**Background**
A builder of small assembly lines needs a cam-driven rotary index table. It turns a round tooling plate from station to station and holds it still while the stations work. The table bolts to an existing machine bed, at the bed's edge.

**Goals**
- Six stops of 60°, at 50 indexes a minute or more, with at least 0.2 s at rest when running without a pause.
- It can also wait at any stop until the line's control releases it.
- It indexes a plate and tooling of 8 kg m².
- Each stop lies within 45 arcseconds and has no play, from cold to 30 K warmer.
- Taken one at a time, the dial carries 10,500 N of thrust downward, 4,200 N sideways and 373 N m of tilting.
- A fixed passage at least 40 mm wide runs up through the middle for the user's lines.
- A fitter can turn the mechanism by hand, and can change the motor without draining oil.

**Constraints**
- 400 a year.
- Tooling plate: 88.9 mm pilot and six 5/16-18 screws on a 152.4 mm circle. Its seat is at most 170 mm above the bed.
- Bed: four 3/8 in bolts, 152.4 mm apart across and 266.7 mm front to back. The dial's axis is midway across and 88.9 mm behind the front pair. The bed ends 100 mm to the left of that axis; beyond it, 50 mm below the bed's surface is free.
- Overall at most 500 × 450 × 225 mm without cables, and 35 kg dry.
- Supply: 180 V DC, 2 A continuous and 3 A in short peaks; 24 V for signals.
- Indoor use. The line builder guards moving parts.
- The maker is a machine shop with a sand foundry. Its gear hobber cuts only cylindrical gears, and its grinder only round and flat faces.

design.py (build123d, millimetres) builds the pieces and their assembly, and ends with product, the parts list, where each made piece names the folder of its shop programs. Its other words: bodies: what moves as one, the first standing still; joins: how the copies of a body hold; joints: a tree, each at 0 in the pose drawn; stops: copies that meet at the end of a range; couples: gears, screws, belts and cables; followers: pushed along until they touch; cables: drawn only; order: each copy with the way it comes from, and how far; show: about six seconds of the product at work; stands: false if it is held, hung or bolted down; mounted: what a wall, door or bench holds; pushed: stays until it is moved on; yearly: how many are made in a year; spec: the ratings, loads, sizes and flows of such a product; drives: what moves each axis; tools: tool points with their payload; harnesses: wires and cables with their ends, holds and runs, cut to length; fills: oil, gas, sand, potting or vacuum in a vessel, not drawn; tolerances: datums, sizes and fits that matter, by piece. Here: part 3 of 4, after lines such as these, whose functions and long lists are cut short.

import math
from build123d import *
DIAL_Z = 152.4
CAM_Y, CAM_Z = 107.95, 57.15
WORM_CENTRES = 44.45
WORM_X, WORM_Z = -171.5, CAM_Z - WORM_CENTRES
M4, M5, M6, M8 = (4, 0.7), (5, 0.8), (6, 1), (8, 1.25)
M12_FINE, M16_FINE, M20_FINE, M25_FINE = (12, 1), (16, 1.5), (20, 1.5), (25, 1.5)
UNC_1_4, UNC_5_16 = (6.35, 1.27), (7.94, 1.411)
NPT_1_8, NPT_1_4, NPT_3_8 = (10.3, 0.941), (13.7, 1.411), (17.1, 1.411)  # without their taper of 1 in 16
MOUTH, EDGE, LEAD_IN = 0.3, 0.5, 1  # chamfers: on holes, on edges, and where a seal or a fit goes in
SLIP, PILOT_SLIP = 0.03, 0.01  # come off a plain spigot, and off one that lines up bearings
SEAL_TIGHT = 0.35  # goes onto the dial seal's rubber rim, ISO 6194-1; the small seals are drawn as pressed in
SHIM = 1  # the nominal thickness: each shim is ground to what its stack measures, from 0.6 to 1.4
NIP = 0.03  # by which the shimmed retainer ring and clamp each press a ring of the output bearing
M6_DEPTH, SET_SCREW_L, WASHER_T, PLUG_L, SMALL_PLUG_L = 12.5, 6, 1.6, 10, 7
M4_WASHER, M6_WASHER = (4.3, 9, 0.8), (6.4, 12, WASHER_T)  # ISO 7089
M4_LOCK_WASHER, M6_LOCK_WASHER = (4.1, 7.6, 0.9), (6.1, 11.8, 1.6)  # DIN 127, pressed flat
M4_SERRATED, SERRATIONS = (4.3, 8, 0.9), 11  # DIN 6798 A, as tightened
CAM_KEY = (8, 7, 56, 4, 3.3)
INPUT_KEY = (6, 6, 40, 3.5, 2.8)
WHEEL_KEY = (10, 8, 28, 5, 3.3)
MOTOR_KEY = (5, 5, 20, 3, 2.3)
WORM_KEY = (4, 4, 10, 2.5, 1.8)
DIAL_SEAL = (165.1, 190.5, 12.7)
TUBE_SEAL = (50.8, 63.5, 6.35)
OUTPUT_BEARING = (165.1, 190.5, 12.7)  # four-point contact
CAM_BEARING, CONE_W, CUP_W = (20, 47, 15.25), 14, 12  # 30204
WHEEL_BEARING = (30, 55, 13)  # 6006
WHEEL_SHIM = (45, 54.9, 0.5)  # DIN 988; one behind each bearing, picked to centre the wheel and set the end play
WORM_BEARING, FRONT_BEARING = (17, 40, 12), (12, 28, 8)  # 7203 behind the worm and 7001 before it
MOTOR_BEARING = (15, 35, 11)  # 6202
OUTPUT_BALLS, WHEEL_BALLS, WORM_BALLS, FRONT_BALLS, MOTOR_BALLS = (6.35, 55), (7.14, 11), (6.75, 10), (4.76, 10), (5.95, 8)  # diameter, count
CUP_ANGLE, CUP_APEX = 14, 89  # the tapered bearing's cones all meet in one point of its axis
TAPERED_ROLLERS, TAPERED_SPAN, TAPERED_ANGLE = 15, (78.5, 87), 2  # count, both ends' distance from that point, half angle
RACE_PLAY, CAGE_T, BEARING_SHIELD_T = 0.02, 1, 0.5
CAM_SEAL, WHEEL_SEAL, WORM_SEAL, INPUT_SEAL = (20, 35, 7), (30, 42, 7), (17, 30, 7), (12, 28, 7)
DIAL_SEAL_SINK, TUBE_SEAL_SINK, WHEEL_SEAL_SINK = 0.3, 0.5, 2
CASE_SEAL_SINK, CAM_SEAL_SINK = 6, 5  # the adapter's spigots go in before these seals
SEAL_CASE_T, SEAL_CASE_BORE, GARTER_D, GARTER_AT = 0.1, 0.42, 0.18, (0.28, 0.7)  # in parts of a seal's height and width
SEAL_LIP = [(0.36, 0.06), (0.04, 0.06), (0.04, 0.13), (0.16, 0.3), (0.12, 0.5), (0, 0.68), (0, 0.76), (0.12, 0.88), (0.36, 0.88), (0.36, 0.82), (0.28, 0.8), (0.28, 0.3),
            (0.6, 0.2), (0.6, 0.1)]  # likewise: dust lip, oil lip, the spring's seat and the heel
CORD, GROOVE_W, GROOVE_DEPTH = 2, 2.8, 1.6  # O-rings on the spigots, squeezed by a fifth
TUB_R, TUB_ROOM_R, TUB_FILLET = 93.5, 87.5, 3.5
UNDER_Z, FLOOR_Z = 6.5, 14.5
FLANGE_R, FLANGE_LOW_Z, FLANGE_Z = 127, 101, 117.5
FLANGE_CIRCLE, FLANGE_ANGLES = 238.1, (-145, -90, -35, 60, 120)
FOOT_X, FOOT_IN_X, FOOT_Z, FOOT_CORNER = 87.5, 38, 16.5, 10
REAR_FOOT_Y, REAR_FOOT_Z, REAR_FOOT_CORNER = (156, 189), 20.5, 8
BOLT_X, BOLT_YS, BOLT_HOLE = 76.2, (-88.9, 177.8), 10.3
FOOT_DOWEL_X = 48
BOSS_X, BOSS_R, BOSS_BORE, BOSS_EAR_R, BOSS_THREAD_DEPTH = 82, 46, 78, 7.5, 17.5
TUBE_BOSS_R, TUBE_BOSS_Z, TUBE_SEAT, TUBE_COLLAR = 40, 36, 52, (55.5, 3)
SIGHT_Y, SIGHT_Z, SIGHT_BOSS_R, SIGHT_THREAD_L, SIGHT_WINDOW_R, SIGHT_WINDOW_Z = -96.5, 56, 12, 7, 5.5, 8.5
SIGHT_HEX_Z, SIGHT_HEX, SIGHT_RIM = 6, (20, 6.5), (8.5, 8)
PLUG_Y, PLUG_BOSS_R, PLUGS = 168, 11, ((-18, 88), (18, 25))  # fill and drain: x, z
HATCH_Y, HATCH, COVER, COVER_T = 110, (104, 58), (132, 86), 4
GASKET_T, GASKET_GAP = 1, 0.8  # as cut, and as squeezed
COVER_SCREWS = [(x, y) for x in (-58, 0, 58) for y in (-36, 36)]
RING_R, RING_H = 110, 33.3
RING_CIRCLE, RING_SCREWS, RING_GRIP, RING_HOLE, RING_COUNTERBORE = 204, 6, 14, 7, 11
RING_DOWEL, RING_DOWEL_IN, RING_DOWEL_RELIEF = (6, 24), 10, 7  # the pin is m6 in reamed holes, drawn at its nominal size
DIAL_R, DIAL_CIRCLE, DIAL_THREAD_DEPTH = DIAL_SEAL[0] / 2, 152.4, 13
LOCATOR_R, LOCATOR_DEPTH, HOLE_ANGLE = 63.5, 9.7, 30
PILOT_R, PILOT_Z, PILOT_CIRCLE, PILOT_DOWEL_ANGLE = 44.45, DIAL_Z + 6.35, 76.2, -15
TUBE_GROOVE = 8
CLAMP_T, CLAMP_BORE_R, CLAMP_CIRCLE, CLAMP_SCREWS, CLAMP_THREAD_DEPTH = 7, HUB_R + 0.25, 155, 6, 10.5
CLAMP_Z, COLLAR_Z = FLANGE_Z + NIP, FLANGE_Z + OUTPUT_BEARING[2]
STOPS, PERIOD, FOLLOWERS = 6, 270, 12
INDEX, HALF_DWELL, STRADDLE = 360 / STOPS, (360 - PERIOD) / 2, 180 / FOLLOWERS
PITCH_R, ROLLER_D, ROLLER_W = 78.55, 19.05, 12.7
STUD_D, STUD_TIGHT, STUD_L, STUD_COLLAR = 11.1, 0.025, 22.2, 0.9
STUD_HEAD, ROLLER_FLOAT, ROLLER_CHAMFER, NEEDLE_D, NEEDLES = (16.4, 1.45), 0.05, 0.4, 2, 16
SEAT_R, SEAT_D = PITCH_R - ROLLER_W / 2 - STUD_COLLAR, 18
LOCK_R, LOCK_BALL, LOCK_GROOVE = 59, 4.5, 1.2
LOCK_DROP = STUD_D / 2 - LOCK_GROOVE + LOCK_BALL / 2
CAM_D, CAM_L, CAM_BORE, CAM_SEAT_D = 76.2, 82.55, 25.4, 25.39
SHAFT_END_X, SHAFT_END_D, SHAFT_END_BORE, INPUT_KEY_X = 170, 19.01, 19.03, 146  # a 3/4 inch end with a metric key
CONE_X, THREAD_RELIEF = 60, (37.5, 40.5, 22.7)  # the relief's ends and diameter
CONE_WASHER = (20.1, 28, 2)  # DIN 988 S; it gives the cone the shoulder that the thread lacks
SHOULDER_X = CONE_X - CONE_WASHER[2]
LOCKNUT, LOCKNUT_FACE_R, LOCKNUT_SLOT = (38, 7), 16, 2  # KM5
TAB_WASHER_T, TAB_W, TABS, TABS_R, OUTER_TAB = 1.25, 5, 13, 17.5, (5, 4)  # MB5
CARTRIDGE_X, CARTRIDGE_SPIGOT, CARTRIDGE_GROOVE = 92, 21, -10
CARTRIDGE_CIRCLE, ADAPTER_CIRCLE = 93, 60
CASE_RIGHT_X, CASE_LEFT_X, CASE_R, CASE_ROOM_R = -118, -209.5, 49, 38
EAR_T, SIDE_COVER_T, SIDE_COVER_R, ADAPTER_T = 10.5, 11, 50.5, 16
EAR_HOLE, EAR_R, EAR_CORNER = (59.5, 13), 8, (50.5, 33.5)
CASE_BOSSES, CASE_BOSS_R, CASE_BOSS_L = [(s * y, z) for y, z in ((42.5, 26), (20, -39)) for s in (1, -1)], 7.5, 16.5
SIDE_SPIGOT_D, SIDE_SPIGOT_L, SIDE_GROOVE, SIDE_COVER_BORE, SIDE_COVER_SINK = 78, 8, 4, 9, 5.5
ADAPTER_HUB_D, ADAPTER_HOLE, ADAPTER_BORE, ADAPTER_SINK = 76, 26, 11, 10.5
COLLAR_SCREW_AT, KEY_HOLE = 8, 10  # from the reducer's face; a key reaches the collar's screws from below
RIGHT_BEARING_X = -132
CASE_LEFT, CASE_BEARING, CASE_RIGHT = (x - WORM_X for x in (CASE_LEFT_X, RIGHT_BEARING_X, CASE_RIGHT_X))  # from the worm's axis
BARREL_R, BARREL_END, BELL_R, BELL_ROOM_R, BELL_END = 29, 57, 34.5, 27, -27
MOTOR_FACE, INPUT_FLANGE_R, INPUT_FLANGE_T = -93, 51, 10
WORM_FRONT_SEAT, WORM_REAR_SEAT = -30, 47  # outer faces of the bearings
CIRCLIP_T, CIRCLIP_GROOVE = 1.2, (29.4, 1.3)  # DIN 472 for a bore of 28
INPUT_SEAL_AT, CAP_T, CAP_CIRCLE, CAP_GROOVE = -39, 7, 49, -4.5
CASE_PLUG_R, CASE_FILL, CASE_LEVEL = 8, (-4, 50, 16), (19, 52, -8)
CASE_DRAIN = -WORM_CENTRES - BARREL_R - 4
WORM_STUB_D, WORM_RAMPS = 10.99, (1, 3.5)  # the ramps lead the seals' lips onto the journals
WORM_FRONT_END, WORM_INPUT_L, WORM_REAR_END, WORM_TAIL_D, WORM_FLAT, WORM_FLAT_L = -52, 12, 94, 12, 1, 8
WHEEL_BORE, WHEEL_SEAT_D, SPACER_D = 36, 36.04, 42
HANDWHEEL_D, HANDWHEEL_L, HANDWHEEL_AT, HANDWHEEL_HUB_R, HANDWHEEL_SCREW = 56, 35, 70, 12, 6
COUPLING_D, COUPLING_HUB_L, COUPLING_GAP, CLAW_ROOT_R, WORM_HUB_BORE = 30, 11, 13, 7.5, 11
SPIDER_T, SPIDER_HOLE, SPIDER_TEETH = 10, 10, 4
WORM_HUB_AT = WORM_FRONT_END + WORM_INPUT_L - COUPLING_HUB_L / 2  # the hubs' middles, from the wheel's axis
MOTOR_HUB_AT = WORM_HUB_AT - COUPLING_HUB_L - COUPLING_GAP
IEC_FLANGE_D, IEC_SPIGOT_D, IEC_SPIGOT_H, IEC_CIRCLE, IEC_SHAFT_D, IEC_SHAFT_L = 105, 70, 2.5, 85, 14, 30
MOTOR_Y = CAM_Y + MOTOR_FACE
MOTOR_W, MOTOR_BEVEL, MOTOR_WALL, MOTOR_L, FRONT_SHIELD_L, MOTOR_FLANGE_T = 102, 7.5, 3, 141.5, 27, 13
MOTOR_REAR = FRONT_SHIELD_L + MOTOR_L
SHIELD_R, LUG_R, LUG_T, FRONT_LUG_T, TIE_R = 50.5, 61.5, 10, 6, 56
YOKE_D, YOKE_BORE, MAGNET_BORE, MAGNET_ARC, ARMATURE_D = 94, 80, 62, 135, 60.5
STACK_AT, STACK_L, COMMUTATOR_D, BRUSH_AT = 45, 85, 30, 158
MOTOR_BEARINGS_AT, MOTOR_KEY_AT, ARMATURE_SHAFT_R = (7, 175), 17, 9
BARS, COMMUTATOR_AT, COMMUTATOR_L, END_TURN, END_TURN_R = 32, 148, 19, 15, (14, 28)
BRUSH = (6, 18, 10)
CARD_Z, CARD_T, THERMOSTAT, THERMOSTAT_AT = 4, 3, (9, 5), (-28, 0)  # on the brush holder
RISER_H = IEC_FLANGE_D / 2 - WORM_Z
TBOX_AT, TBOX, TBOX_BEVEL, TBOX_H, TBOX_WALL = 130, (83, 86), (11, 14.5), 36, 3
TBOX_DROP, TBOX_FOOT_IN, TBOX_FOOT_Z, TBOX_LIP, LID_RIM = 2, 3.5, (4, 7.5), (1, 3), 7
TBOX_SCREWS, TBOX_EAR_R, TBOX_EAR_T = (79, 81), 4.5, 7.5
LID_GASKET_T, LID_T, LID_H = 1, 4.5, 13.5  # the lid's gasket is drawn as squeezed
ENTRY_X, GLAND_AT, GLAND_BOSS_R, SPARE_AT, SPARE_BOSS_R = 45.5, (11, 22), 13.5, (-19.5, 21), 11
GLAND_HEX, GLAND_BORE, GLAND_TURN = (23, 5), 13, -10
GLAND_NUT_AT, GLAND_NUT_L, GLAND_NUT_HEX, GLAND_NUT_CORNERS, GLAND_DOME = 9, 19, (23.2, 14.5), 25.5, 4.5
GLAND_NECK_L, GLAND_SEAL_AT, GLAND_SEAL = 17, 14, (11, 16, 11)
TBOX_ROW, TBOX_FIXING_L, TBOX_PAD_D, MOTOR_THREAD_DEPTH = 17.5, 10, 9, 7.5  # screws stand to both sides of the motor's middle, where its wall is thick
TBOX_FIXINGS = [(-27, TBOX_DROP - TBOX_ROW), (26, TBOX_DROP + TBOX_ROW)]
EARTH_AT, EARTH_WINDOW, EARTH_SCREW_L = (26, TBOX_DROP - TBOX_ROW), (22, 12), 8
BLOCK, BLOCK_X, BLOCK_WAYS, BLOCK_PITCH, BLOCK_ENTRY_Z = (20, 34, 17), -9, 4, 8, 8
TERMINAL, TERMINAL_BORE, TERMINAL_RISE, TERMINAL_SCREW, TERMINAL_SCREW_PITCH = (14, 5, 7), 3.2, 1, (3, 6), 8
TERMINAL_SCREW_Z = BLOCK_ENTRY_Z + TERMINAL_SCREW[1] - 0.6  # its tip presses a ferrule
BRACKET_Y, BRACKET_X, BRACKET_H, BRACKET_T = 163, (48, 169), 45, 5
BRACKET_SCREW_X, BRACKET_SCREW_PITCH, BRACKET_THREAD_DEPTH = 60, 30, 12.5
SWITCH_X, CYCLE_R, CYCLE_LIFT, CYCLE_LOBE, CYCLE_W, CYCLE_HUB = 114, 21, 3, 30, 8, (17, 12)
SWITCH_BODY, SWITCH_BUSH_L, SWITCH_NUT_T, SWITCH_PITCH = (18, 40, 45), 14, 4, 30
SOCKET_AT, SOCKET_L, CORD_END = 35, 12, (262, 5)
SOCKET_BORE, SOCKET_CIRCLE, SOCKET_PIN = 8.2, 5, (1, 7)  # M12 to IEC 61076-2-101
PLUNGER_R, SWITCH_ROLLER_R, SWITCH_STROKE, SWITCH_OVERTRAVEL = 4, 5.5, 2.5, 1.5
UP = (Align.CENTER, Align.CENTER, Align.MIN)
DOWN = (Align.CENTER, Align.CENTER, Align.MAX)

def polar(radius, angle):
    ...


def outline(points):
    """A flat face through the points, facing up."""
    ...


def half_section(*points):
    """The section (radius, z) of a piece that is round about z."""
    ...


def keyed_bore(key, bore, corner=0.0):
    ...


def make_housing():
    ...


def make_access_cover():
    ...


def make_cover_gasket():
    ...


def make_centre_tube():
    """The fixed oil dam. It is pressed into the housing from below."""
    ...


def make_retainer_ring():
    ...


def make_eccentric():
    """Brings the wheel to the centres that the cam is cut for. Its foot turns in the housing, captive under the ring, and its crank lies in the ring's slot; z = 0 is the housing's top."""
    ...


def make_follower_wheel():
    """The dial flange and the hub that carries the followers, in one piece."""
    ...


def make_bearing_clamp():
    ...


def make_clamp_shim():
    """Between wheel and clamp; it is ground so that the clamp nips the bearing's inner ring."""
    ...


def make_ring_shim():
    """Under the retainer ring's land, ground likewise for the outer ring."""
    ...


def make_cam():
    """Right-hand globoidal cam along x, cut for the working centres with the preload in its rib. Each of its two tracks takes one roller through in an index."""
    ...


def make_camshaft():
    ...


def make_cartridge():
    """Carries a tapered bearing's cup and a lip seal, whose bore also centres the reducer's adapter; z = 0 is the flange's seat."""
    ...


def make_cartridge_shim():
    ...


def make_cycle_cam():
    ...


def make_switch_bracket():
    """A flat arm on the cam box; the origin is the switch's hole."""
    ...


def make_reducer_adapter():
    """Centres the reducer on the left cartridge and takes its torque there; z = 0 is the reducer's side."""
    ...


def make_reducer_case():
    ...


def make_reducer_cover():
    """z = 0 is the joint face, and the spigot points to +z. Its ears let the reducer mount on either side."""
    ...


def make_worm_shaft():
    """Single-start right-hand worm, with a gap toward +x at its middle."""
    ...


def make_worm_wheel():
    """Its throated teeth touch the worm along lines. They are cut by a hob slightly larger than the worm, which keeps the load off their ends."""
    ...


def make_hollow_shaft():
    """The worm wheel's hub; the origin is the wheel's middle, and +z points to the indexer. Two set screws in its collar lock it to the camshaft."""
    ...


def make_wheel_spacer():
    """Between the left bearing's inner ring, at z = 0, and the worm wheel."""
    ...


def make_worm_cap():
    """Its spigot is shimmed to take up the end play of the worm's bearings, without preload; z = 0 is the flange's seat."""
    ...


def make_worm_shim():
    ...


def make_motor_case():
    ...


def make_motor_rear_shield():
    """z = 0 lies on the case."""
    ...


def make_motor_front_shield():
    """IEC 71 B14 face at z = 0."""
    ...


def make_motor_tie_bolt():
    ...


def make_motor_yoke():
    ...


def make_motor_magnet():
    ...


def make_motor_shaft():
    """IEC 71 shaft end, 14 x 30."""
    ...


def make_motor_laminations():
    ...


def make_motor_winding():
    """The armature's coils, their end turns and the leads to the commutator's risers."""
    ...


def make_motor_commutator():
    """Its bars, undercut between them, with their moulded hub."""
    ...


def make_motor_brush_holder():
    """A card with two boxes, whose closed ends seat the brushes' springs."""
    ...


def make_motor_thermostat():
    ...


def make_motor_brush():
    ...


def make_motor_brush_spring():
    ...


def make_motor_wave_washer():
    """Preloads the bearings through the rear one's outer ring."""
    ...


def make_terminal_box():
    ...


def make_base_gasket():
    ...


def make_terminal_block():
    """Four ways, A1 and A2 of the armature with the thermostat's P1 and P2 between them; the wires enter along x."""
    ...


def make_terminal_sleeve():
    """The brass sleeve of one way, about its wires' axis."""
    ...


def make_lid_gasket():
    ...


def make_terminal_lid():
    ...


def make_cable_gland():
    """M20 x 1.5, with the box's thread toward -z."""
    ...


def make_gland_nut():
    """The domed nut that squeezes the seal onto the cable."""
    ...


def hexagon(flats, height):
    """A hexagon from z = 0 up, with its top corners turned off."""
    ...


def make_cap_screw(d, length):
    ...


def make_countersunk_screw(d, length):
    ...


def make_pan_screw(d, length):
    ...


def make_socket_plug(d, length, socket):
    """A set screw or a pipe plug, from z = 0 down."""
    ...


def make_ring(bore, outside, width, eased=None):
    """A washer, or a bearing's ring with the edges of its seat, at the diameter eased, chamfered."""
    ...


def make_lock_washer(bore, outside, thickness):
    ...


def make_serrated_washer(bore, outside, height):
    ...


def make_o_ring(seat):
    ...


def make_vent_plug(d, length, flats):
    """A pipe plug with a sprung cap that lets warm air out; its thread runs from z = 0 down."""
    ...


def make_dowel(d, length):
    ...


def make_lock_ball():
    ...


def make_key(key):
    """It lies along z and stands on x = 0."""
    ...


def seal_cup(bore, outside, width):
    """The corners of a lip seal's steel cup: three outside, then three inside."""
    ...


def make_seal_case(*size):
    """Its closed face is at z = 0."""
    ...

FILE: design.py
def make_seal_lip(bore, outside, width, tight=0.0):
    """The rubber, bonded to the cup. Its lip looks down at the oil, and its rim stays tight in warm aluminium."""
    corners, cup, t = [(SEAL_CASE_BORE, 0), *SEAL_LIP, (SEAL_CASE_BORE, SEAL_CASE_T)], seal_cup(bore, outside, width), SEAL_CASE_T * width
    rim, lining = (outside + tight) / 2, outside / 2 - 2 * t
    with BuildPart() as lip:
        revolve(half_section(*[((bore + out * (outside - bore)) / 2, -down * width) for out, down in corners]))
        revolve(half_section(*cup[1:], (cup[0][0], -1.5 * t), (lining, -1.5 * t), (lining, -width), (rim - t / 2, -width), (rim, t - width), (rim, 0)))
    return lip.part


def make_garter_spring(bore, outside, width):
    """Stretched round the lip, it sinks a little into the rubber."""
    with BuildPart() as spring:
        with Locations((0, 0, -GARTER_AT[1] * width)):
            Torus((bore + GARTER_AT[0] * (outside - bore)) / 2 + 0.4 * GARTER_D * width, GARTER_D * width / 2)
    return spring.part


def make_lip_seal(*size):
    with BuildPart() as seal:
        add([make_seal_case(*size), make_seal_lip(*size), make_garter_spring(*size)])
    return seal.part


def make_inner_ring(size, balls, angular=False):
    """Of a ball bearing. With angular contact it has a shoulder toward +z only."""
    (bore, outside, width), ball = size, balls[0]
    pitch = (bore + outside) / 2
    with BuildPart() as ring:
        add(make_ring(bore, pitch - 0.6 * ball, width, eased=bore))
        with Locations((0, 0, width / 2)):
            Torus(pitch / 2, ball / 2, mode=Mode.SUBTRACT)
        if angular:
            add(make_ring(pitch - 0.9 * ball, outside, width / 2), mode=Mode.SUBTRACT)
    return ring.part


def make_ball_row(size, balls):
    """The balls in their cage."""
    (bore, outside, width), (ball, count) = size, balls
    pitch = (bore + outside) / 2
    with BuildPart() as row:
        with Locations((0, 0, (width - ball) / 2 - CAGE_T)):
            add(make_ring(pitch - CAGE_T, pitch + CAGE_T, ball + 2 * CAGE_T))
        with Locations((0, 0, width / 2)), PolarLocations(pitch / 2, count, 90):
            Sphere(ball / 2, rotation=(0, 90, 0))
    return row.part


def make_outer_ring(size, balls, angular=False):
    """With angular contact it is open to the oil and has a shoulder toward -z only; else it carries a seal at each side."""
    (bore, outside, width), ball = size, balls[0]
    pitch = (bore + outside) / 2
    with BuildPart() as ring:
        add(make_ring(pitch + 0.6 * ball, outside, width, eased=outside))
        with Locations((0, 0, width / 2)):
            Torus(pitch / 2, ball / 2 + RACE_PLAY, mode=Mode.SUBTRACT)
            if angular:
                Cylinder((pitch + 0.9 * ball) / 2, width, align=UP, mode=Mode.SUBTRACT)
        if not angular:
            with Locations((0, 0, BEARING_SHIELD_T), (0, 0, width - 2 * BEARING_SHIELD_T)):
                add(make_ring(pitch - 0.55 * ball, pitch + ball, BEARING_SHIELD_T))
    return ring.part


def from_apex(distance, off_roller):
    """A point (radius, z) of the tapered bearing: so far along its rollers' axis, and so many degrees outside it."""
    down, radius = polar(distance / math.cos(math.radians(off_roller)), CUP_ANGLE - TAPERED_ANGLE + off_roller)
    return radius, CUP_APEX - down


def make_bearing_cone():
    """Its back face is at z = 0, and a rib stands at each end of its raceway."""
    bore, (small, large) = CAM_BEARING[0] / 2, TAPERED_SPAN
    race = [from_apex(large, -TAPERED_ANGLE / 2), from_apex(large, -TAPERED_ANGLE), from_apex(small, -TAPERED_ANGLE), from_apex(small, -0.7 * TAPERED_ANGLE)]
    with BuildPart() as cone:
        revolve(half_section((bore, EDGE), (bore + EDGE, 0), (race[0][0], 0), *race, (race[-1][0], CONE_W), (bore, CONE_W)))
    return cone.part


def make_bearing_rollers():
    """The tapered rollers in their cage."""
    (small, large), taper = TAPERED_SPAN, math.tan(math.radians(TAPERED_ANGLE))
    radius, z = from_apex(large, 0)
    with BuildPart() as rollers:
        revolve(half_section(from_apex(large + CAGE_T, 0.3), from_apex(large + CAGE_T, 1), from_apex(small - CAGE_T, 1), from_apex(small - CAGE_T, 0.3)))
        with PolarLocations(radius, TAPERED_ROLLERS), Locations(Location((0, 0, z), (0, TAPERED_ANGLE - CUP_ANGLE, 0))):
            Cone(large * taper, small * taper, large - small, align=UP)
    return rollers.part


def make_bearing_cup():
    outside, width = CAM_BEARING[1] / 2, CAM_BEARING[2]
    race = [((CUP_APEX - z) * math.tan(math.radians(CUP_ANGLE)) + RACE_PLAY, z) for z in (width, width - CUP_W)]
    with BuildPart() as cup:
        revolve(half_section(*race, (outside, width - CUP_W), (outside, width - EDGE), (outside - EDGE, width)))
    return cup.part


def make_locknut():
    outside, width = LOCKNUT
    with BuildPart() as nut:
        revolve(half_section((M25_FINE[0] / 2, 0), (LOCKNUT_FACE_R, 0), (outside / 2, 1.7), (outside / 2, width), (M25_FINE[0] / 2, width)))
        with PolarLocations(outside / 2, 4):
            Box(2 * LOCKNUT_SLOT, TAB_W, width, align=UP, mode=Mode.SUBTRACT)
    return nut.part


def make_tab_washer():
    """Its inner tab lies in the shaft's seat, and one outer tab is bent into a slot of the locknut."""
    root, slot_floor, (length, width) = LOCKNUT_FACE_R - 1, LOCKNUT[0] / 2 - LOCKNUT_SLOT, OUTER_TAB
    with BuildPart() as washer:
        with BuildSketch():
            Circle(LOCKNUT_FACE_R)
            with Locations(*PolarLocations(TABS_R, TABS).locations[1:]):
                Rectangle(*OUTER_TAB)
            Circle(M25_FINE[0] / 2 + 0.05, mode=Mode.SUBTRACT)
            with Locations((M25_FINE[0] / 2, 0)):
                Rectangle(4, TAB_W - 0.2)
        extrude(amount=TAB_WASHER_T)
        with BuildSketch(Plane.XZ):
            add(outline([(root, 0), (slot_floor + TAB_WASHER_T, 0), (slot_floor + TAB_WASHER_T, length), (slot_floor, length), (slot_floor, TAB_WASHER_T), (root, TAB_WASHER_T)]))
            fillet(vertices().sort_by_distance((2 * slot_floor, 0, 0))[0], TAB_WASHER_T)
        extrude(amount=width / 2, both=True)
    return washer.part


def make_circlip():
    rim = CIRCLIP_GROOVE[0] / 2
    with BuildPart() as circlip:
        with BuildSketch():
            Circle(rim)
            with Locations((0.6, 0)):
                Circle(rim - 2.3, mode=Mode.SUBTRACT)
            add(outline([(0, 0), polar(2 * rim, -25), polar(2 * rim, 25)]), mode=Mode.SUBTRACT)
            with PolarLocations(rim - 2.8, 2, -27, 108):
                Circle(2)
                Circle(1, mode=Mode.SUBTRACT)
        extrude(amount=CIRCLIP_T)
    return circlip.part


def coupling_sectors(count, start):
    """Claws or teeth of the jaw coupling, from the axis to its rim."""
    half = 90 / SPIDER_TEETH
    with BuildSketch() as sectors:
        with PolarLocations(0, count, start):
            add(outline([polar(radius, side * half) for radius, side in ((1, -1), (COUPLING_D, -1), (COUPLING_D, 1), (1, 1))]))
        Circle(COUPLING_D / 2, mode=Mode.INTERSECT)
    return sectors.sketch


def make_coupling_hub(bore, key):
    """About its middle, with the claws toward +z and the set screw opposite the keyway."""
    with BuildPart() as hub:
        with BuildSketch():
            add(coupling_sectors(SPIDER_TEETH // 2, 180 / SPIDER_TEETH))
            Circle(CLAW_ROOT_R, mode=Mode.SUBTRACT)
        extrude(amount=(COUPLING_HUB_L + COUPLING_GAP + SPIDER_T) / 2)
        Cylinder(COUPLING_D / 2, COUPLING_HUB_L)
        extrude(keyed_bore(key, bore), COUPLING_HUB_L + COUPLING_GAP, both=True, mode=Mode.SUBTRACT)
        with Locations(hub_screw_place(COUPLING_D / 2)):
            Cylinder(M4[0] / 2, COUPLING_D / 2, align=DOWN, mode=Mode.SUBTRACT)
    return hub.part


def make_spider():
    """The coupling's rubber star, which takes up 0.17 of offset between motor and worm."""
    with BuildPart() as spider:
        with BuildSketch():
            add(coupling_sectors(SPIDER_TEETH, 0))
            Circle(CLAW_ROOT_R - MOUTH)
            Circle(SPIDER_HOLE / 2, mode=Mode.SUBTRACT)
        extrude(amount=SPIDER_T / 2, both=True)
    return spider.part


def make_follower_stud():
    """z = 0 seats on the hub; the roller runs between collar and head, and the groove takes the lock ball."""
    shank, race, head, top = (STUD_D + STUD_TIGHT) / 2, STUD_D / 2, STUD_HEAD[0] / 2, STUD_COLLAR + ROLLER_W
    with BuildPart() as stud:
        revolve(half_section((0, -STUD_L), (shank - EDGE, -STUD_L), (shank, LEAD_IN - STUD_L), (shank, 0), (head, 0), (head, STUD_COLLAR - ROLLER_FLOAT),
                             (race, STUD_COLLAR - ROLLER_FLOAT), (race, top - STUD_HEAD[1]), (head, top - STUD_HEAD[1]), (head, top), (0, top)))
        with Locations((0, 0, LOCK_R - SEAT_R)):
            Torus(LOCK_DROP, LOCK_BALL / 2, mode=Mode.SUBTRACT)
    return stud.part


def make_follower_needles():
    """The needles in their cage."""
    pitch, length = STUD_D + NEEDLE_D + RACE_PLAY, ROLLER_W - STUD_HEAD[1] - ROLLER_FLOAT
    with BuildPart() as needles:
        with Locations((0, 0, STUD_COLLAR)):
            add(make_ring(pitch - CAGE_T, pitch + CAGE_T, length))
        with Locations((0, 0, STUD_COLLAR + length / 2)), PolarLocations(pitch / 2, NEEDLES):
            Cylinder(NEEDLE_D / 2, length - CAGE_T)
    return needles.part


def make_follower_roller():
    race, recess, top = STUD_D / 2 + NEEDLE_D + RACE_PLAY / 2, STUD_HEAD[0] / 2 + 2 * ROLLER_FLOAT, STUD_COLLAR + ROLLER_W
    floor = top - STUD_HEAD[1] - ROLLER_FLOAT
    with BuildPart() as roller:
        revolve(half_section((race, STUD_COLLAR), (ROLLER_D / 2, STUD_COLLAR), (ROLLER_D / 2, top), (recess, top), (recess, floor), (race, floor)))
        chamfer(roller.edges().filter_by(GeomType.CIRCLE).group_by(SortBy.RADIUS)[-1], ROLLER_CHAMFER)
    return roller.part


def make_sight_glass():
    """3/8 NPT; z = 0 is the housing's face."""
    with BuildPart() as body:
        with Locations((0, 0, -SIGHT_THREAD_L)):
            Cylinder(NPT_3_8[0] / 2, SIGHT_THREAD_L + SIGHT_HEX_Z, align=UP)
        with Locations(Location((0, 0, SIGHT_HEX_Z), (0, 0, 30))):
            add(hexagon(*SIGHT_HEX))
            Cylinder(*SIGHT_RIM, align=UP)
        Hole(SIGHT_WINDOW_R - 1)
        with Locations((0, 0, SIGHT_WINDOW_Z)):
            Cylinder(SIGHT_WINDOW_R, 10, align=UP, mode=Mode.SUBTRACT)
        fillet(body.edges().group_by(Axis.Z)[-1], 1.2)
    return body.part


def make_sight_window():
    with BuildPart() as window:
        Cylinder(SIGHT_WINDOW_R, 2.5, align=UP)
    return window.part


def make_handwheel():
    """It spins with the motor, so its rim is smooth and its screw sunk."""
    with BuildPart() as wheel:
        with BuildSketch(Plane.XY.offset(2 * HANDWHEEL_SCREW)):
            Circle(HANDWHEEL_D / 2)
        extrude(amount=HANDWHEEL_L - 2 * HANDWHEEL_SCREW)
        fillet(wheel.edges().group_by(Axis.Z)[-1] + wheel.edges().group_by(Axis.Z)[0], 3)
        Cylinder(HANDWHEEL_HUB_R, 2 * HANDWHEEL_SCREW, align=UP)
        Cylinder((WORM_TAIL_D + SLIP) / 2, WORM_REAR_END - HANDWHEEL_AT + 1, align=UP, mode=Mode.SUBTRACT)
        with Locations(Location((0, 0, HANDWHEEL_SCREW), (0, 90, 0))):
            Cylinder(M6[0] / 2, HANDWHEEL_HUB_R, align=UP, mode=Mode.SUBTRACT)
    return wheel.part

def make_limit_switch():
    """z = 0 lies on the bracket; the threaded bush points to +z, and the M12 socket to -y."""
    with BuildPart() as switch:
        Box(*SWITCH_BODY, align=DOWN)
        fillet(switch.edges().filter_by(Axis.X), 3)
        Cylinder(M12_FINE[0] / 2, SWITCH_BUSH_L, align=UP)
        Cylinder(PLUNGER_R + 0.05, SWITCH_BUSH_L, align=UP, mode=Mode.SUBTRACT)
        Cylinder(PLUNGER_R + 1.2, SWITCH_STROKE + 2 + SWITCH_OVERTRAVEL, align=DOWN, mode=Mode.SUBTRACT)
        with Locations(Location((0, -SWITCH_BODY[1] / 2, -SOCKET_AT), (90, 0, 0))):
            add(make_ring(SOCKET_BORE, M12_FINE[0], SOCKET_L))
            with PolarLocations(SOCKET_CIRCLE / 2, 4, 45):
                Cylinder(SOCKET_PIN[0] / 2, SOCKET_PIN[1], align=UP)
    return switch.part


def make_switch_plunger():
    """As the cycle cam's lobe holds it, in the switch's coordinates."""
    roller_z = BRACKET_Y + BRACKET_T - CAM_Y - CYCLE_R - CYCLE_LIFT - SWITCH_ROLLER_R
    with BuildPart() as plunger:
        with Locations((0, 0, -SWITCH_STROKE)):
            Cylinder(PLUNGER_R, roller_z + SWITCH_STROKE + 2, align=UP)
            Cylinder(PLUNGER_R + 1, 2, align=DOWN)
        with Locations((0, 0, roller_z)):
            Cylinder(SWITCH_ROLLER_R, 4, rotation=(0, 90, 0))
    return plunger.part


def make_switch_nut():
    with BuildPart() as nut:
        add(hexagon(17, SWITCH_NUT_T))
        Hole(M12_FINE[0] / 2)
    return nut.part


# Places

def on_camshaft(x, side=1):
    """z along the camshaft toward that side, and x toward the keys."""
    return Location(Plane((x, CAM_Y, CAM_Z), (0, 1, 0), (side, 0, 0)))


def both_ends(x):
    return [on_camshaft(x), on_camshaft(-x, -1)]


def on_worm(y, side=1):
    """z along the worm, y counted from the wheel's axis, and x up."""
    return Location(Plane((WORM_X, CAM_Y + y, WORM_Z), (0, 0, 1), (0, side, 0)))


def on_motor(z):
    return Location(Plane((WORM_X, MOTOR_Y - z, WORM_Z), (1, 0, 0), (0, -1, 0)))


def on_tbox(x=0, y=0, z=0):
    return Location(Plane((WORM_X - MOTOR_W / 2, MOTOR_Y - TBOX_AT, WORM_Z - TBOX_DROP), (0, -1, 0), (-1, 0, 0))) * Pos(x, y, z)


def circle_of(place, diameter, count=4, start=45):
    return [place * Pos(*polar(diameter / 2, start + k * 360 / count)) for k in range(count)]


def flange_threads():
    """Thread, depth if blind, and place of each tapped hole in the housing's top."""
    holes = [(M6, polar(RING_CIRCLE / 2, HOLE_ANGLE + k * 360 / RING_SCREWS)) for k in range(RING_SCREWS)]
    holes += [(UNC_1_4, polar(FLANGE_CIRCLE / 2, angle)) for angle in FLANGE_ANGLES]
    return [(size, M6_DEPTH if y > TUB_R else None, (x, y)) for size, (x, y) in holes]


def bolt_places():
    return [Pos(side * BOLT_X, y, z) for y, z in zip(BOLT_YS, (FOOT_Z, REAR_FOOT_Z)) for side in (1, -1)]


def foot_dowel_places():
    return [Location((side * FOOT_DOWEL_X, BOLT_YS[1], 0), (180, 0, 0)) for side in (1, -1)]


def plug_places():
    """Fill and drain of the indexer."""
    return [Location((x, PLUG_Y, z), (-90, 0, 0)) for x, z in PLUGS]


def dial_dowels():
    """Place and depth of the locating hole in the dial's face and the two in its pilot."""
    in_pilot = circle_of(Pos(0, 0, PILOT_Z), PILOT_CIRCLE, 2, PILOT_DOWEL_ANGLE)
    return [(Pos(*polar(LOCATOR_R, HOLE_ANGLE), DIAL_Z), LOCATOR_DEPTH), *[(place, DIAL_THREAD_DEPTH) for place in in_pilot]]


def follower_places():
    return [Rot(0, 0, 90 + (2 * k - 1) * STRADDLE) * Location((SEAT_R, 0, CAM_Z), (0, 90, 0)) for k in range(FOLLOWERS)]


def lock_places(z):
    return [place * Rot(180, 0, 0) for place in circle_of(Pos(0, 0, z), 2 * LOCK_R, FOLLOWERS, 90 - STRADDLE)]


def clamp_screw_places(z):
    return circle_of(Location((0, 0, z), (180, 0, 0)), CLAMP_CIRCLE, CLAMP_SCREWS, 0)


def bracket_screw_places(y):
    return [Location((BRACKET_SCREW_X, y, CAM_Z + side * BRACKET_SCREW_PITCH / 2), (-90, 0, 0)) for side in (1, -1)]


def ear_places(z):
    return [Pos(side * EAR_HOLE[0], EAR_HOLE[1], z) for side in (1, -1)]


def ring_pin_places(z):
    """The eccentric and the dowel."""
    return circle_of(Pos(0, 0, z), RING_CIRCLE, 2, 0)


def collar_screw_places(radius):
    """In the hollow shaft's coordinates: opposite the keyway, and a quarter turn on."""
    return [Rot(0, 0, angle) * Location((radius, 0, CASE_RIGHT + COLLAR_SCREW_AT), (0, 90, 0)) for angle in (180, 270)]


def hub_screw_place(radius):
    """In a coupling hub's coordinates."""
    return Location((-radius, 0, 0), (0, -90, 0))


def motor_thread_places():
    """For the terminal box and the earth screw, in the motor case's coordinates."""
    return [on_motor(FRONT_SHIELD_L).inverse() * on_tbox(x, y) for x, y in (*TBOX_FIXINGS, EARTH_AT)]


def case_plug_places():
    """Fill, level and drain, in the reducer case's coordinates."""
    return [Location(CASE_FILL, (-90, 0, 0)), Location(CASE_LEVEL, (-90, 0, 0)), Location((0, 0, CASE_DRAIN), (180, 0, 0))]


WORM_IN_CASE = Location(Plane((0, 0, -WORM_CENTRES), (0, 0, 1), (0, 1, 0)))
CASE_PLACE = Location((WORM_X, CAM_Y, CAM_Z))
COVER_PLACE = Location((0, HATCH_Y, UNDER_Z - GASKET_GAP), (180, 0, 0))
DIAL_SEAL_PLACE = Location((0, 0, FLANGE_Z + RING_H - DIAL_SEAL_SINK))
GLAND_PLACE = on_tbox(ENTRY_X, *GLAND_AT) * Rot(0, 90, GLAND_TURN)
SIGHT_PLACE = Location((0, SIGHT_Y, SIGHT_Z), (90, 0, 0))
SWITCH_PLACE = Location((SWITCH_X, BRACKET_Y + BRACKET_T, CAM_Z), (90, 0, 0))

if __name__ == "__main__":
    m6x25, m6x16, m8x25, m5x16, m4x16 = (make_cap_screw(*size) for size in ((6, 25), (6, 16), (8, 25), (5, 16), (4, 16)))
    cover_screw, lid_screw, box_screw = make_countersunk_screw(5, 12), make_pan_screw(4, 14), make_pan_screw(4, TBOX_FIXING_L)
    set_screw, plug, small_plug = make_socket_plug(M6[0], SET_SCREW_L, 3), make_socket_plug(NPT_1_4[0], PLUG_L, 6.35), make_socket_plug(NPT_1_8[0], SMALL_PLUG_L, 4.76)
    washer, lock_washer, lid_washer = make_ring(*M6_WASHER), make_lock_washer(*M6_LOCK_WASHER), make_lock_washer(*M4_LOCK_WASHER)
    hub_screw, serrated_washer = make_socket_plug(M4[0], SET_SCREW_L, 2), make_serrated_washer(*M4_SERRATED)
    ball, wheel_shim, cone_washer = make_lock_ball(), make_ring(*WHEEL_SHIM), make_ring(*CONE_WASHER)
    stud, needles, roller = make_follower_stud(), make_follower_needles(), make_follower_roller()
    cone, tapered_rollers, cup, locknut, tab_washer = make_bearing_cone(), make_bearing_rollers(), make_bearing_cup(), make_locknut(), make_tab_washer()
    cartridge, cartridge_shim, cartridge_ring = make_cartridge(), make_cartridge_shim(), make_o_ring(BOSS_BORE)
    cam_seal, wheel_seal = make_lip_seal(*CAM_SEAL), make_lip_seal(*WHEEL_SEAL)
    wheel_inner, wheel_outer = make_inner_ring(WHEEL_BEARING, WHEEL_BALLS), make_outer_ring(WHEEL_BEARING, WHEEL_BALLS)
    motor_inner, motor_outer = make_inner_ring(MOTOR_BEARING, MOTOR_BALLS), make_outer_ring(MOTOR_BEARING, MOTOR_BALLS)
    wheel_balls, motor_balls = make_ball_row(WHEEL_BEARING, WHEEL_BALLS), make_ball_row(MOTOR_BEARING, MOTOR_BALLS)
    tie_bolt, magnet, brush, brush_spring = make_motor_tie_bolt(), make_motor_magnet(), make_motor_brush(), make_motor_brush_spring()
    terminal, terminal_screw = make_terminal_sleeve(), make_pan_screw(*TERMINAL_SCREW)
    lid_screw_places = [on_tbox(z=TBOX_H + LID_GASKET_T + LID_T) * place for place in GridLocations(*TBOX_SCREWS, 2, 2)]
    wheel_bearing_places = [on_camshaft(RIGHT_BEARING_X, -1), on_camshaft(CASE_LEFT_X)]

    assembly = Compound(children=[
        Location() * make_housing(),  # Housing-1
        Location((0, 0, UNDER_Z)) * make_centre_tube(),  # Centre tube-1
        Location((0, 0, UNDER_Z + TUBE_GROOVE)) * make_o_ring(TUBE_SEAT),  # Tube O-ring-1
        COVER_PLACE * Pos(0, 0, -GASKET_T) * make_cover_gasket(),  # Cover gasket-1
        COVER_PLACE * make_access_cover(),  # Access cover-1
        *[COVER_PLACE * Pos(x, y, COVER_T) * cover_screw for x, y in COVER_SCREWS],  # Cover screw
        SIGHT_PLACE * make_sight_glass(),  # Sight glass-1
        SIGHT_PLACE * Pos(0, 0, SIGHT_WINDOW_Z) * make_sight_window(),  # Sight window-1
        plug_places()[0] * make_vent_plug(NPT_1_4[0], PLUG_L, 17),  # Oil vent-1
        plug_places()[1] * Pos(0, 0, 1) * plug,  # Oil plug-1

        Location((0, 0, FLANGE_Z)) * make_retainer_ring(),  # Retainer ring-1
        Location((0, 0, COLLAR_Z - NIP)) * make_ring_shim(),  # Ring shim-1
        *[place * m6x25 for place in circle_of(Pos(0, 0, FLANGE_Z + RING_GRIP), RING_CIRCLE, RING_SCREWS, HOLE_ANGLE)],  # Ring screw
        ring_pin_places(FLANGE_Z)[0] * make_eccentric(),  # Eccentric-1
        ring_pin_places(FLANGE_Z - RING_DOWEL_IN)[1] * make_dowel(*RING_DOWEL),  # Ring dowel-1
        DIAL_SEAL_PLACE * make_seal_case(*DIAL_SEAL),  # Dial seal case-1
        DIAL_SEAL_PLACE * make_seal_lip(*DIAL_SEAL, SEAL_TIGHT),  # Dial seal-1
        DIAL_SEAL_PLACE * make_garter_spring(*DIAL_SEAL),  # Dial seal garter-1
        Location((0, 0, FLANGE_Z)) * make_outer_ring(OUTPUT_BEARING, OUTPUT_BALLS),  # Output bearing outer ring-1
        Location((0, 0, FLANGE_Z)) * make_ball_row(OUTPUT_BEARING, OUTPUT_BALLS),  # Output bearing balls-1
        Location((0, 0, FLANGE_Z)) * make_inner_ring(OUTPUT_BEARING, OUTPUT_BALLS),  # Output bearing inner ring-1
        Location() * make_follower_wheel(),  # Follower wheel-1
        Location((0, 0, PILOT_Z - TUBE_SEAL_SINK)) * make_lip_seal(*TUBE_SEAL),  # Tube seal-1
        Location((0, 0, CLAMP_Z)) * make_clamp_shim(),  # Clamp shim-1
        Location((0, 0, CLAMP_Z - CLAMP_T)) * make_bearing_clamp(),  # Bearing clamp-1
        *[place * m5x16 for place in clamp_screw_places(CLAMP_Z - CLAMP_T)],  # Clamp screw
        *[place * stud for place in follower_places()],  # Follower stud
        *[place * needles for place in follower_places()],  # Follower needles
        *[place * roller for place in follower_places()],  # Follower roller
        *[place * ball for place in lock_places(CAM_Z - LOCK_DROP)],  # Lock ball
        *[place * set_screw for place in lock_places(CAM_Z - LOCK_DROP - LOCK_BALL / 2 - SET_SCREW_L)],  # Lock screw

        on_camshaft(0) * make_camshaft(),  # Camshaft-1
        Location((0, CAM_Y, CAM_Z)) * make_cam(),  # Cam-1
        on_camshaft(0) * Pos(CAM_BORE / 2 - CAM_KEY[3], 0) * make_key(CAM_KEY),  # Cam key-1
        on_camshaft(-INPUT_KEY_X) * Pos(SHAFT_END_D / 2 - INPUT_KEY[3], 0) * make_key(INPUT_KEY),  # Input key-1
        *[place * tab_washer for place in both_ends(CAM_L / 2)],  # Tab washer
        *[place * locknut for place in both_ends(CAM_L / 2 + TAB_WASHER_T)],  # Locknut
        *[place * cone_washer for place in both_ends(SHOULDER_X)],  # Cone washer
        *[place * cone for place in both_ends(CONE_X)],  # Camshaft bearing cone
        *[place * tapered_rollers for place in both_ends(CONE_X)],  # Camshaft bearing rollers
        *[place * cup for place in both_ends(CONE_X)],  # Camshaft bearing cup
        *[place * cartridge_shim for place in both_ends(BOSS_X)],  # Cartridge shim
        *[place * cartridge for place in both_ends(BOSS_X + SHIM)],  # Cartridge
        *[place * cartridge_ring for place in both_ends(BOSS_X + SHIM + CARTRIDGE_GROOVE)],  # Cartridge O-ring
        *[place * cam_seal for place in both_ends(CARTRIDGE_X - CAM_SEAL_SINK)],  # Camshaft seal
        *[place * m6x25 for end in both_ends(CARTRIDGE_X) for place in circle_of(end, CARTRIDGE_CIRCLE)],  # Cartridge screw

        on_camshaft(SWITCH_X - CYCLE_W / 2) * make_cycle_cam(),  # Cycle cam-1
        on_camshaft(SWITCH_X - (CYCLE_W + CYCLE_HUB[1]) / 2) * Rot(-90, 0, 0) * Pos(0, 0, SHAFT_END_D / 2 + SET_SCREW_L) * set_screw,  # Set screw-1
        SWITCH_PLACE * make_switch_bracket(),  # Switch bracket-1
        *[place * m6x16 for place in bracket_screw_places(BRACKET_Y + BRACKET_T)],  # Bracket screw
        SWITCH_PLACE * make_limit_switch(),  # Limit switch-1
        SWITCH_PLACE * make_switch_plunger(),  # Switch plunger-1
        SWITCH_PLACE * Pos(0, 0, BRACKET_T) * make_switch_nut(),  # Switch nut-1

        on_camshaft(CASE_RIGHT_X) * make_reducer_adapter(),  # Reducer adapter-1
        *[place * m6x25 for place in circle_of(on_camshaft(CASE_RIGHT_X + ADAPTER_SINK, -1), ADAPTER_CIRCLE)],  # Adapter screw
        CASE_PLACE * make_reducer_case(),  # Reducer case-1
        *[on_camshaft(CASE_RIGHT_X - EAR_T, -1) * Pos(side * EAR_HOLE[0], -EAR_HOLE[1]) * m8x25 for side in (1, -1)],  # Reducer screw
        on_camshaft(CASE_LEFT_X) * make_reducer_cover(),  # Reducer cover-1
        *[on_camshaft(CASE_LEFT_X - SIDE_COVER_T + SIDE_COVER_SINK, -1) * Pos(y, -z) * m5x16 for y, z in CASE_BOSSES],  # Side cover screw
        on_camshaft(CASE_LEFT_X + SIDE_GROOVE) * make_o_ring(SIDE_SPIGOT_D),  # Side cover O-ring-1
        CASE_PLACE * case_plug_places()[0] * make_vent_plug(NPT_1_8[0], SMALL_PLUG_L, 13),  # Reducer vent-1
        *[CASE_PLACE * place * small_plug for place in case_plug_places()[1:]],  # Reducer plug
        on_camshaft(WORM_X) * make_hollow_shaft(),  # Hollow shaft-1
        *[on_camshaft(WORM_X) * place * set_screw for place in collar_screw_places(SHAFT_END_D / 2 + SET_SCREW_L)],  # Collar screw
        on_camshaft(WORM_X) * Rot(0, 0, -90) * make_worm_wheel(),  # Worm wheel-1
        on_camshaft(WORM_X) * Rot(0, 0, -90) * Pos(WHEEL_BORE / 2 - WHEEL_KEY[3], 0) * make_key(WHEEL_KEY),  # Wheel key-1
        on_camshaft(CASE_LEFT_X + WHEEL_BEARING[2]) * make_wheel_spacer(),  # Wheel spacer-1
        *[place * wheel_inner for place in wheel_bearing_places],  # Wheel bearing inner ring
        *[place * wheel_balls for place in wheel_bearing_places],  # Wheel bearing balls
        *[place * wheel_outer for place in wheel_bearing_places],  # Wheel bearing outer ring
        *[place * Pos(0, 0, -WHEEL_SHIM[2]) * wheel_shim for place in wheel_bearing_places],  # Wheel shim
        *[place * wheel_seal for place in (on_camshaft(CASE_RIGHT_X - CASE_SEAL_SINK), on_camshaft(CASE_LEFT_X - SIDE_COVER_T + WHEEL_SEAL_SINK, -1))],  # Hollow shaft seal
        on_worm(0) * make_worm_shaft(),  # Worm shaft-1
        on_worm(WORM_REAR_SEAT, -1) * make_inner_ring(WORM_BEARING, WORM_BALLS, angular=True),  # Worm bearing inner ring-1
        on_worm(WORM_REAR_SEAT, -1) * make_ball_row(WORM_BEARING, WORM_BALLS),  # Worm bearing balls-1
        on_worm(WORM_REAR_SEAT, -1) * make_outer_ring(WORM_BEARING, WORM_BALLS, angular=True),  # Worm bearing outer ring-1
        on_worm(WORM_FRONT_SEAT) * make_inner_ring(FRONT_BEARING, FRONT_BALLS, angular=True),  # Worm front bearing inner ring-1
        on_worm(WORM_FRONT_SEAT) * make_ball_row(FRONT_BEARING, FRONT_BALLS),  # Worm front bearing balls-1
        on_worm(WORM_FRONT_SEAT) * make_outer_ring(FRONT_BEARING, FRONT_BALLS, angular=True),  # Worm front bearing outer ring-1
        on_worm(WORM_FRONT_SEAT, -1) * make_circlip(),  # Circlip-1
        on_worm(INPUT_SEAL_AT, -1) * make_lip_seal(*INPUT_SEAL),  # Input seal-1
        on_worm(BARREL_END + SHIM + CAP_T) * make_lip_seal(*WORM_SEAL),  # Worm cap seal-1
        on_worm(BARREL_END) * make_worm_shim(),  # Worm shim-1
        on_worm(BARREL_END + SHIM) * make_worm_cap(),  # Worm cap-1
        on_worm(BARREL_END + SHIM + CAP_GROOVE) * make_o_ring(WORM_BEARING[1]),  # Worm cap O-ring-1
        *[place * m4x16 for place in circle_of(on_worm(BARREL_END + SHIM + CAP_T), CAP_CIRCLE)],  # Worm cap screw
        on_worm(HANDWHEEL_AT) * make_handwheel(),  # Handwheel-1
        on_worm(HANDWHEEL_AT + HANDWHEEL_SCREW) * Rot(0, 90, 0) * Pos(0, 0, WORM_TAIL_D / 2 - WORM_FLAT + SET_SCREW_L) * set_screw,  # Set screw-2
        on_worm(WORM_HUB_AT) * Pos(WORM_HUB_BORE / 2 - WORM_KEY[3], 0) * make_key(WORM_KEY),  # Worm key-1
        on_worm(WORM_HUB_AT, -1) * make_coupling_hub(WORM_HUB_BORE, WORM_KEY),  # Worm coupling hub-1
        on_worm((WORM_HUB_AT + MOTOR_HUB_AT) / 2) * make_spider(),  # Coupling spider-1
        on_worm(MOTOR_HUB_AT) * make_coupling_hub(IEC_SHAFT_D, MOTOR_KEY),  # Motor coupling hub-1
        *[on_worm(at) * hub_screw_place(d / 2 + SET_SCREW_L) * hub_screw for at, d in ((WORM_HUB_AT, WORM_STUB_D), (MOTOR_HUB_AT, IEC_SHAFT_D))],  # Hub screw
        on_worm(MOTOR_FACE + MOTOR_KEY_AT) * Pos(IEC_SHAFT_D / 2 - MOTOR_KEY[3], 0) * make_key(MOTOR_KEY),  # Motor key-1
        *[place * washer for place in circle_of(on_worm(MOTOR_FACE + INPUT_FLANGE_T), IEC_CIRCLE)],  # Flange washer
        *[place * lock_washer for place in circle_of(on_worm(MOTOR_FACE + INPUT_FLANGE_T + WASHER_T), IEC_CIRCLE)],  # Flange lock washer
        *[place * m6x25 for place in circle_of(on_worm(MOTOR_FACE + INPUT_FLANGE_T + WASHER_T + M6_LOCK_WASHER[2]), IEC_CIRCLE)],  # Flange screw

        on_motor(FRONT_SHIELD_L) * make_motor_case(),  # Motor case-1
        on_motor(0) * make_motor_front_shield(),  # Motor front shield-1
        on_motor(MOTOR_REAR) * make_motor_rear_shield(),  # Motor rear shield-1
        *[place * tie_bolt for place in circle_of(on_motor(MOTOR_REAR + LUG_T), 2 * TIE_R)],  # Motor tie bolt
        on_motor(STACK_AT + STACK_L / 2) * make_motor_yoke(),  # Motor yoke-1
        *[on_motor(STACK_AT + STACK_L / 2) * Rot(0, 0, pole - MAGNET_ARC / 2) * magnet for pole in (90, 270)],  # Motor magnet
        on_motor(BRUSH_AT) * make_motor_brush_holder(),  # Motor brush holder-1
        *[on_motor(BRUSH_AT) * Rot(0, 0, angle) * brush for angle in (0, 180)],  # Motor brush
        *[on_motor(BRUSH_AT) * Rot(angle, 0, 0) * Pos(0, 0, COMMUTATOR_D / 2 + BRUSH[1]) * brush_spring for angle in (-90, 90)],  # Motor brush spring
        on_motor(BRUSH_AT + CARD_Z) * Pos(THERMOSTAT_AT) * make_motor_thermostat(),  # Motor thermostat-1
        *[on_motor(z) * motor_inner for z in MOTOR_BEARINGS_AT],  # Motor bearing inner ring
        *[on_motor(z) * motor_balls for z in MOTOR_BEARINGS_AT],  # Motor bearing balls
        *[on_motor(z) * motor_outer for z in MOTOR_BEARINGS_AT],  # Motor bearing outer ring
        on_motor(MOTOR_BEARINGS_AT[1] + MOTOR_BEARING[2]) * make_motor_wave_washer(),  # Motor wave washer-1
        on_motor(0) * make_motor_shaft(),  # Motor shaft-1
        on_motor(0) * make_motor_winding(),  # Motor winding-1
        on_motor(STACK_AT) * make_motor_laminations(),  # Motor laminations-1
        on_motor(COMMUTATOR_AT) * make_motor_commutator(),  # Motor commutator-1
        on_tbox() * make_base_gasket(),  # Base gasket-1
        on_tbox() * make_terminal_box(),  # Terminal box-1
        *[on_tbox(x, y, TBOX_WALL) * serrated_washer for x, y in TBOX_FIXINGS],  # Terminal box lock washer
        *[on_tbox(x, y, TBOX_WALL + M4_SERRATED[2]) * box_screw for x, y in TBOX_FIXINGS],  # Terminal box screw
        on_tbox(BLOCK_X, 0, TBOX_WALL) * make_terminal_block(),  # Terminal block-1
        *[on_tbox(BLOCK_X, 0, TBOX_WALL + BLOCK_ENTRY_Z) * place * terminal for place in GridLocations(0, BLOCK_PITCH, 1, BLOCK_WAYS)],  # Terminal sleeve
        *[on_tbox(BLOCK_X, 0, TBOX_WALL + TERMINAL_SCREW_Z) * place * terminal_screw for place in GridLocations(TERMINAL_SCREW_PITCH, BLOCK_PITCH, 2, BLOCK_WAYS)],  # Terminal screw
        on_tbox(*EARTH_AT) * serrated_washer,  # Earth lock washer-1
        on_tbox(*EARTH_AT, M4_SERRATED[2]) * make_ring(*M4_WASHER),  # Earth washer-1
        on_tbox(*EARTH_AT, M4_SERRATED[2] + M4_WASHER[2]) * make_pan_screw(4, EARTH_SCREW_L),  # Earth screw-1
        GLAND_PLACE * make_cable_gland(),  # Cable gland-1
        GLAND_PLACE * Pos(0, 0, GLAND_SEAL_AT) * make_ring(*GLAND_SEAL),  # Gland seal-1
        GLAND_PLACE * Pos(0, 0, GLAND_NUT_AT) * make_gland_nut(),  # Gland nut-1
        on_tbox(z=TBOX_H) * make_lid_gasket(),  # Lid gasket-1
        on_tbox(z=TBOX_H + LID_GASKET_T) * make_terminal_lid(),  # Terminal lid-1
        *[place * lid_washer for place in lid_screw_places],  # Lid lock washer
        *[place * Pos(0, 0, M4_LOCK_WASHER[2]) * lid_screw for place in lid_screw_places],  # Lid screw
    ])
    assembly.move(Pos(0, 0, RISER_H))


def raised(x, y, z):
    return [x, y, z + RISER_H]

def copies(name, count, first=1):
    return [f"{name}-{k}" for k in range(first, first + count)]


def made(folder, material, finish, **more):
    return {"folder": folder, "material": material, "finish": finish, **more}


def bought(name, material, finish, grams, **more):
    return {"bought": name, "material": material, "finish": finish, "grams": grams, **more}


def thread(size, place, length, male=False):
    """A thread from a place down its z axis."""
    return {"male": male, "d": size[0], "pitch": size[1], "from": list(place.position), "to": list((place * Pos(0, 0, -length)).position)}


def parallel_key(key):
    return bought(f"parallel key DIN 6885 A {key[0]}x{key[1]}x{key[2]}", "steel C45", "steel", round(key[0] * key[1] * key[2] * 0.0074, 1))


def lip_seal(size, grams, material="rubber NBR", finish="black rubber"):
    return bought("radial lip seal {:g} x {:g} x {:g}, NBR".format(*size), material, finish, grams)


def coupling_hub(bore, grams):
    return bought(f"jaw coupling hub size 14, bore {bore} with keyway", "aluminium 6061-T6", "aluminium", grams,
                  threads=[thread(M4, hub_screw_place(COUPLING_D / 2), (COUPLING_D - bore) / 2)])


def o_ring(seat):
    return {"bought": f"ORING {seat - 2 * CORD}x{CORD}", "material": "rubber NBR"}


def toleranced(datums, *features, **more):
    """Points on the faces that locate a piece, and what it holds closer than the general tolerance."""
    return {"general": "ISO 2768-mK", "datums": datums, "features": list(features), **more}


def fit(at, size, position=0.03, ra=1.6):
    """A bore by a point of its axis, or a journal by one of its skin; the band lies on the size as drawn."""
    return {"at": list(at), "size": size, "position": position, "ra": ra}


def ground(d, z, size="js5"):
    return fit((0, d / 2, z), size, 0.015, 0.4)


def level(at, either_way=0.05):
    return {"at": list(at), "place": either_way}
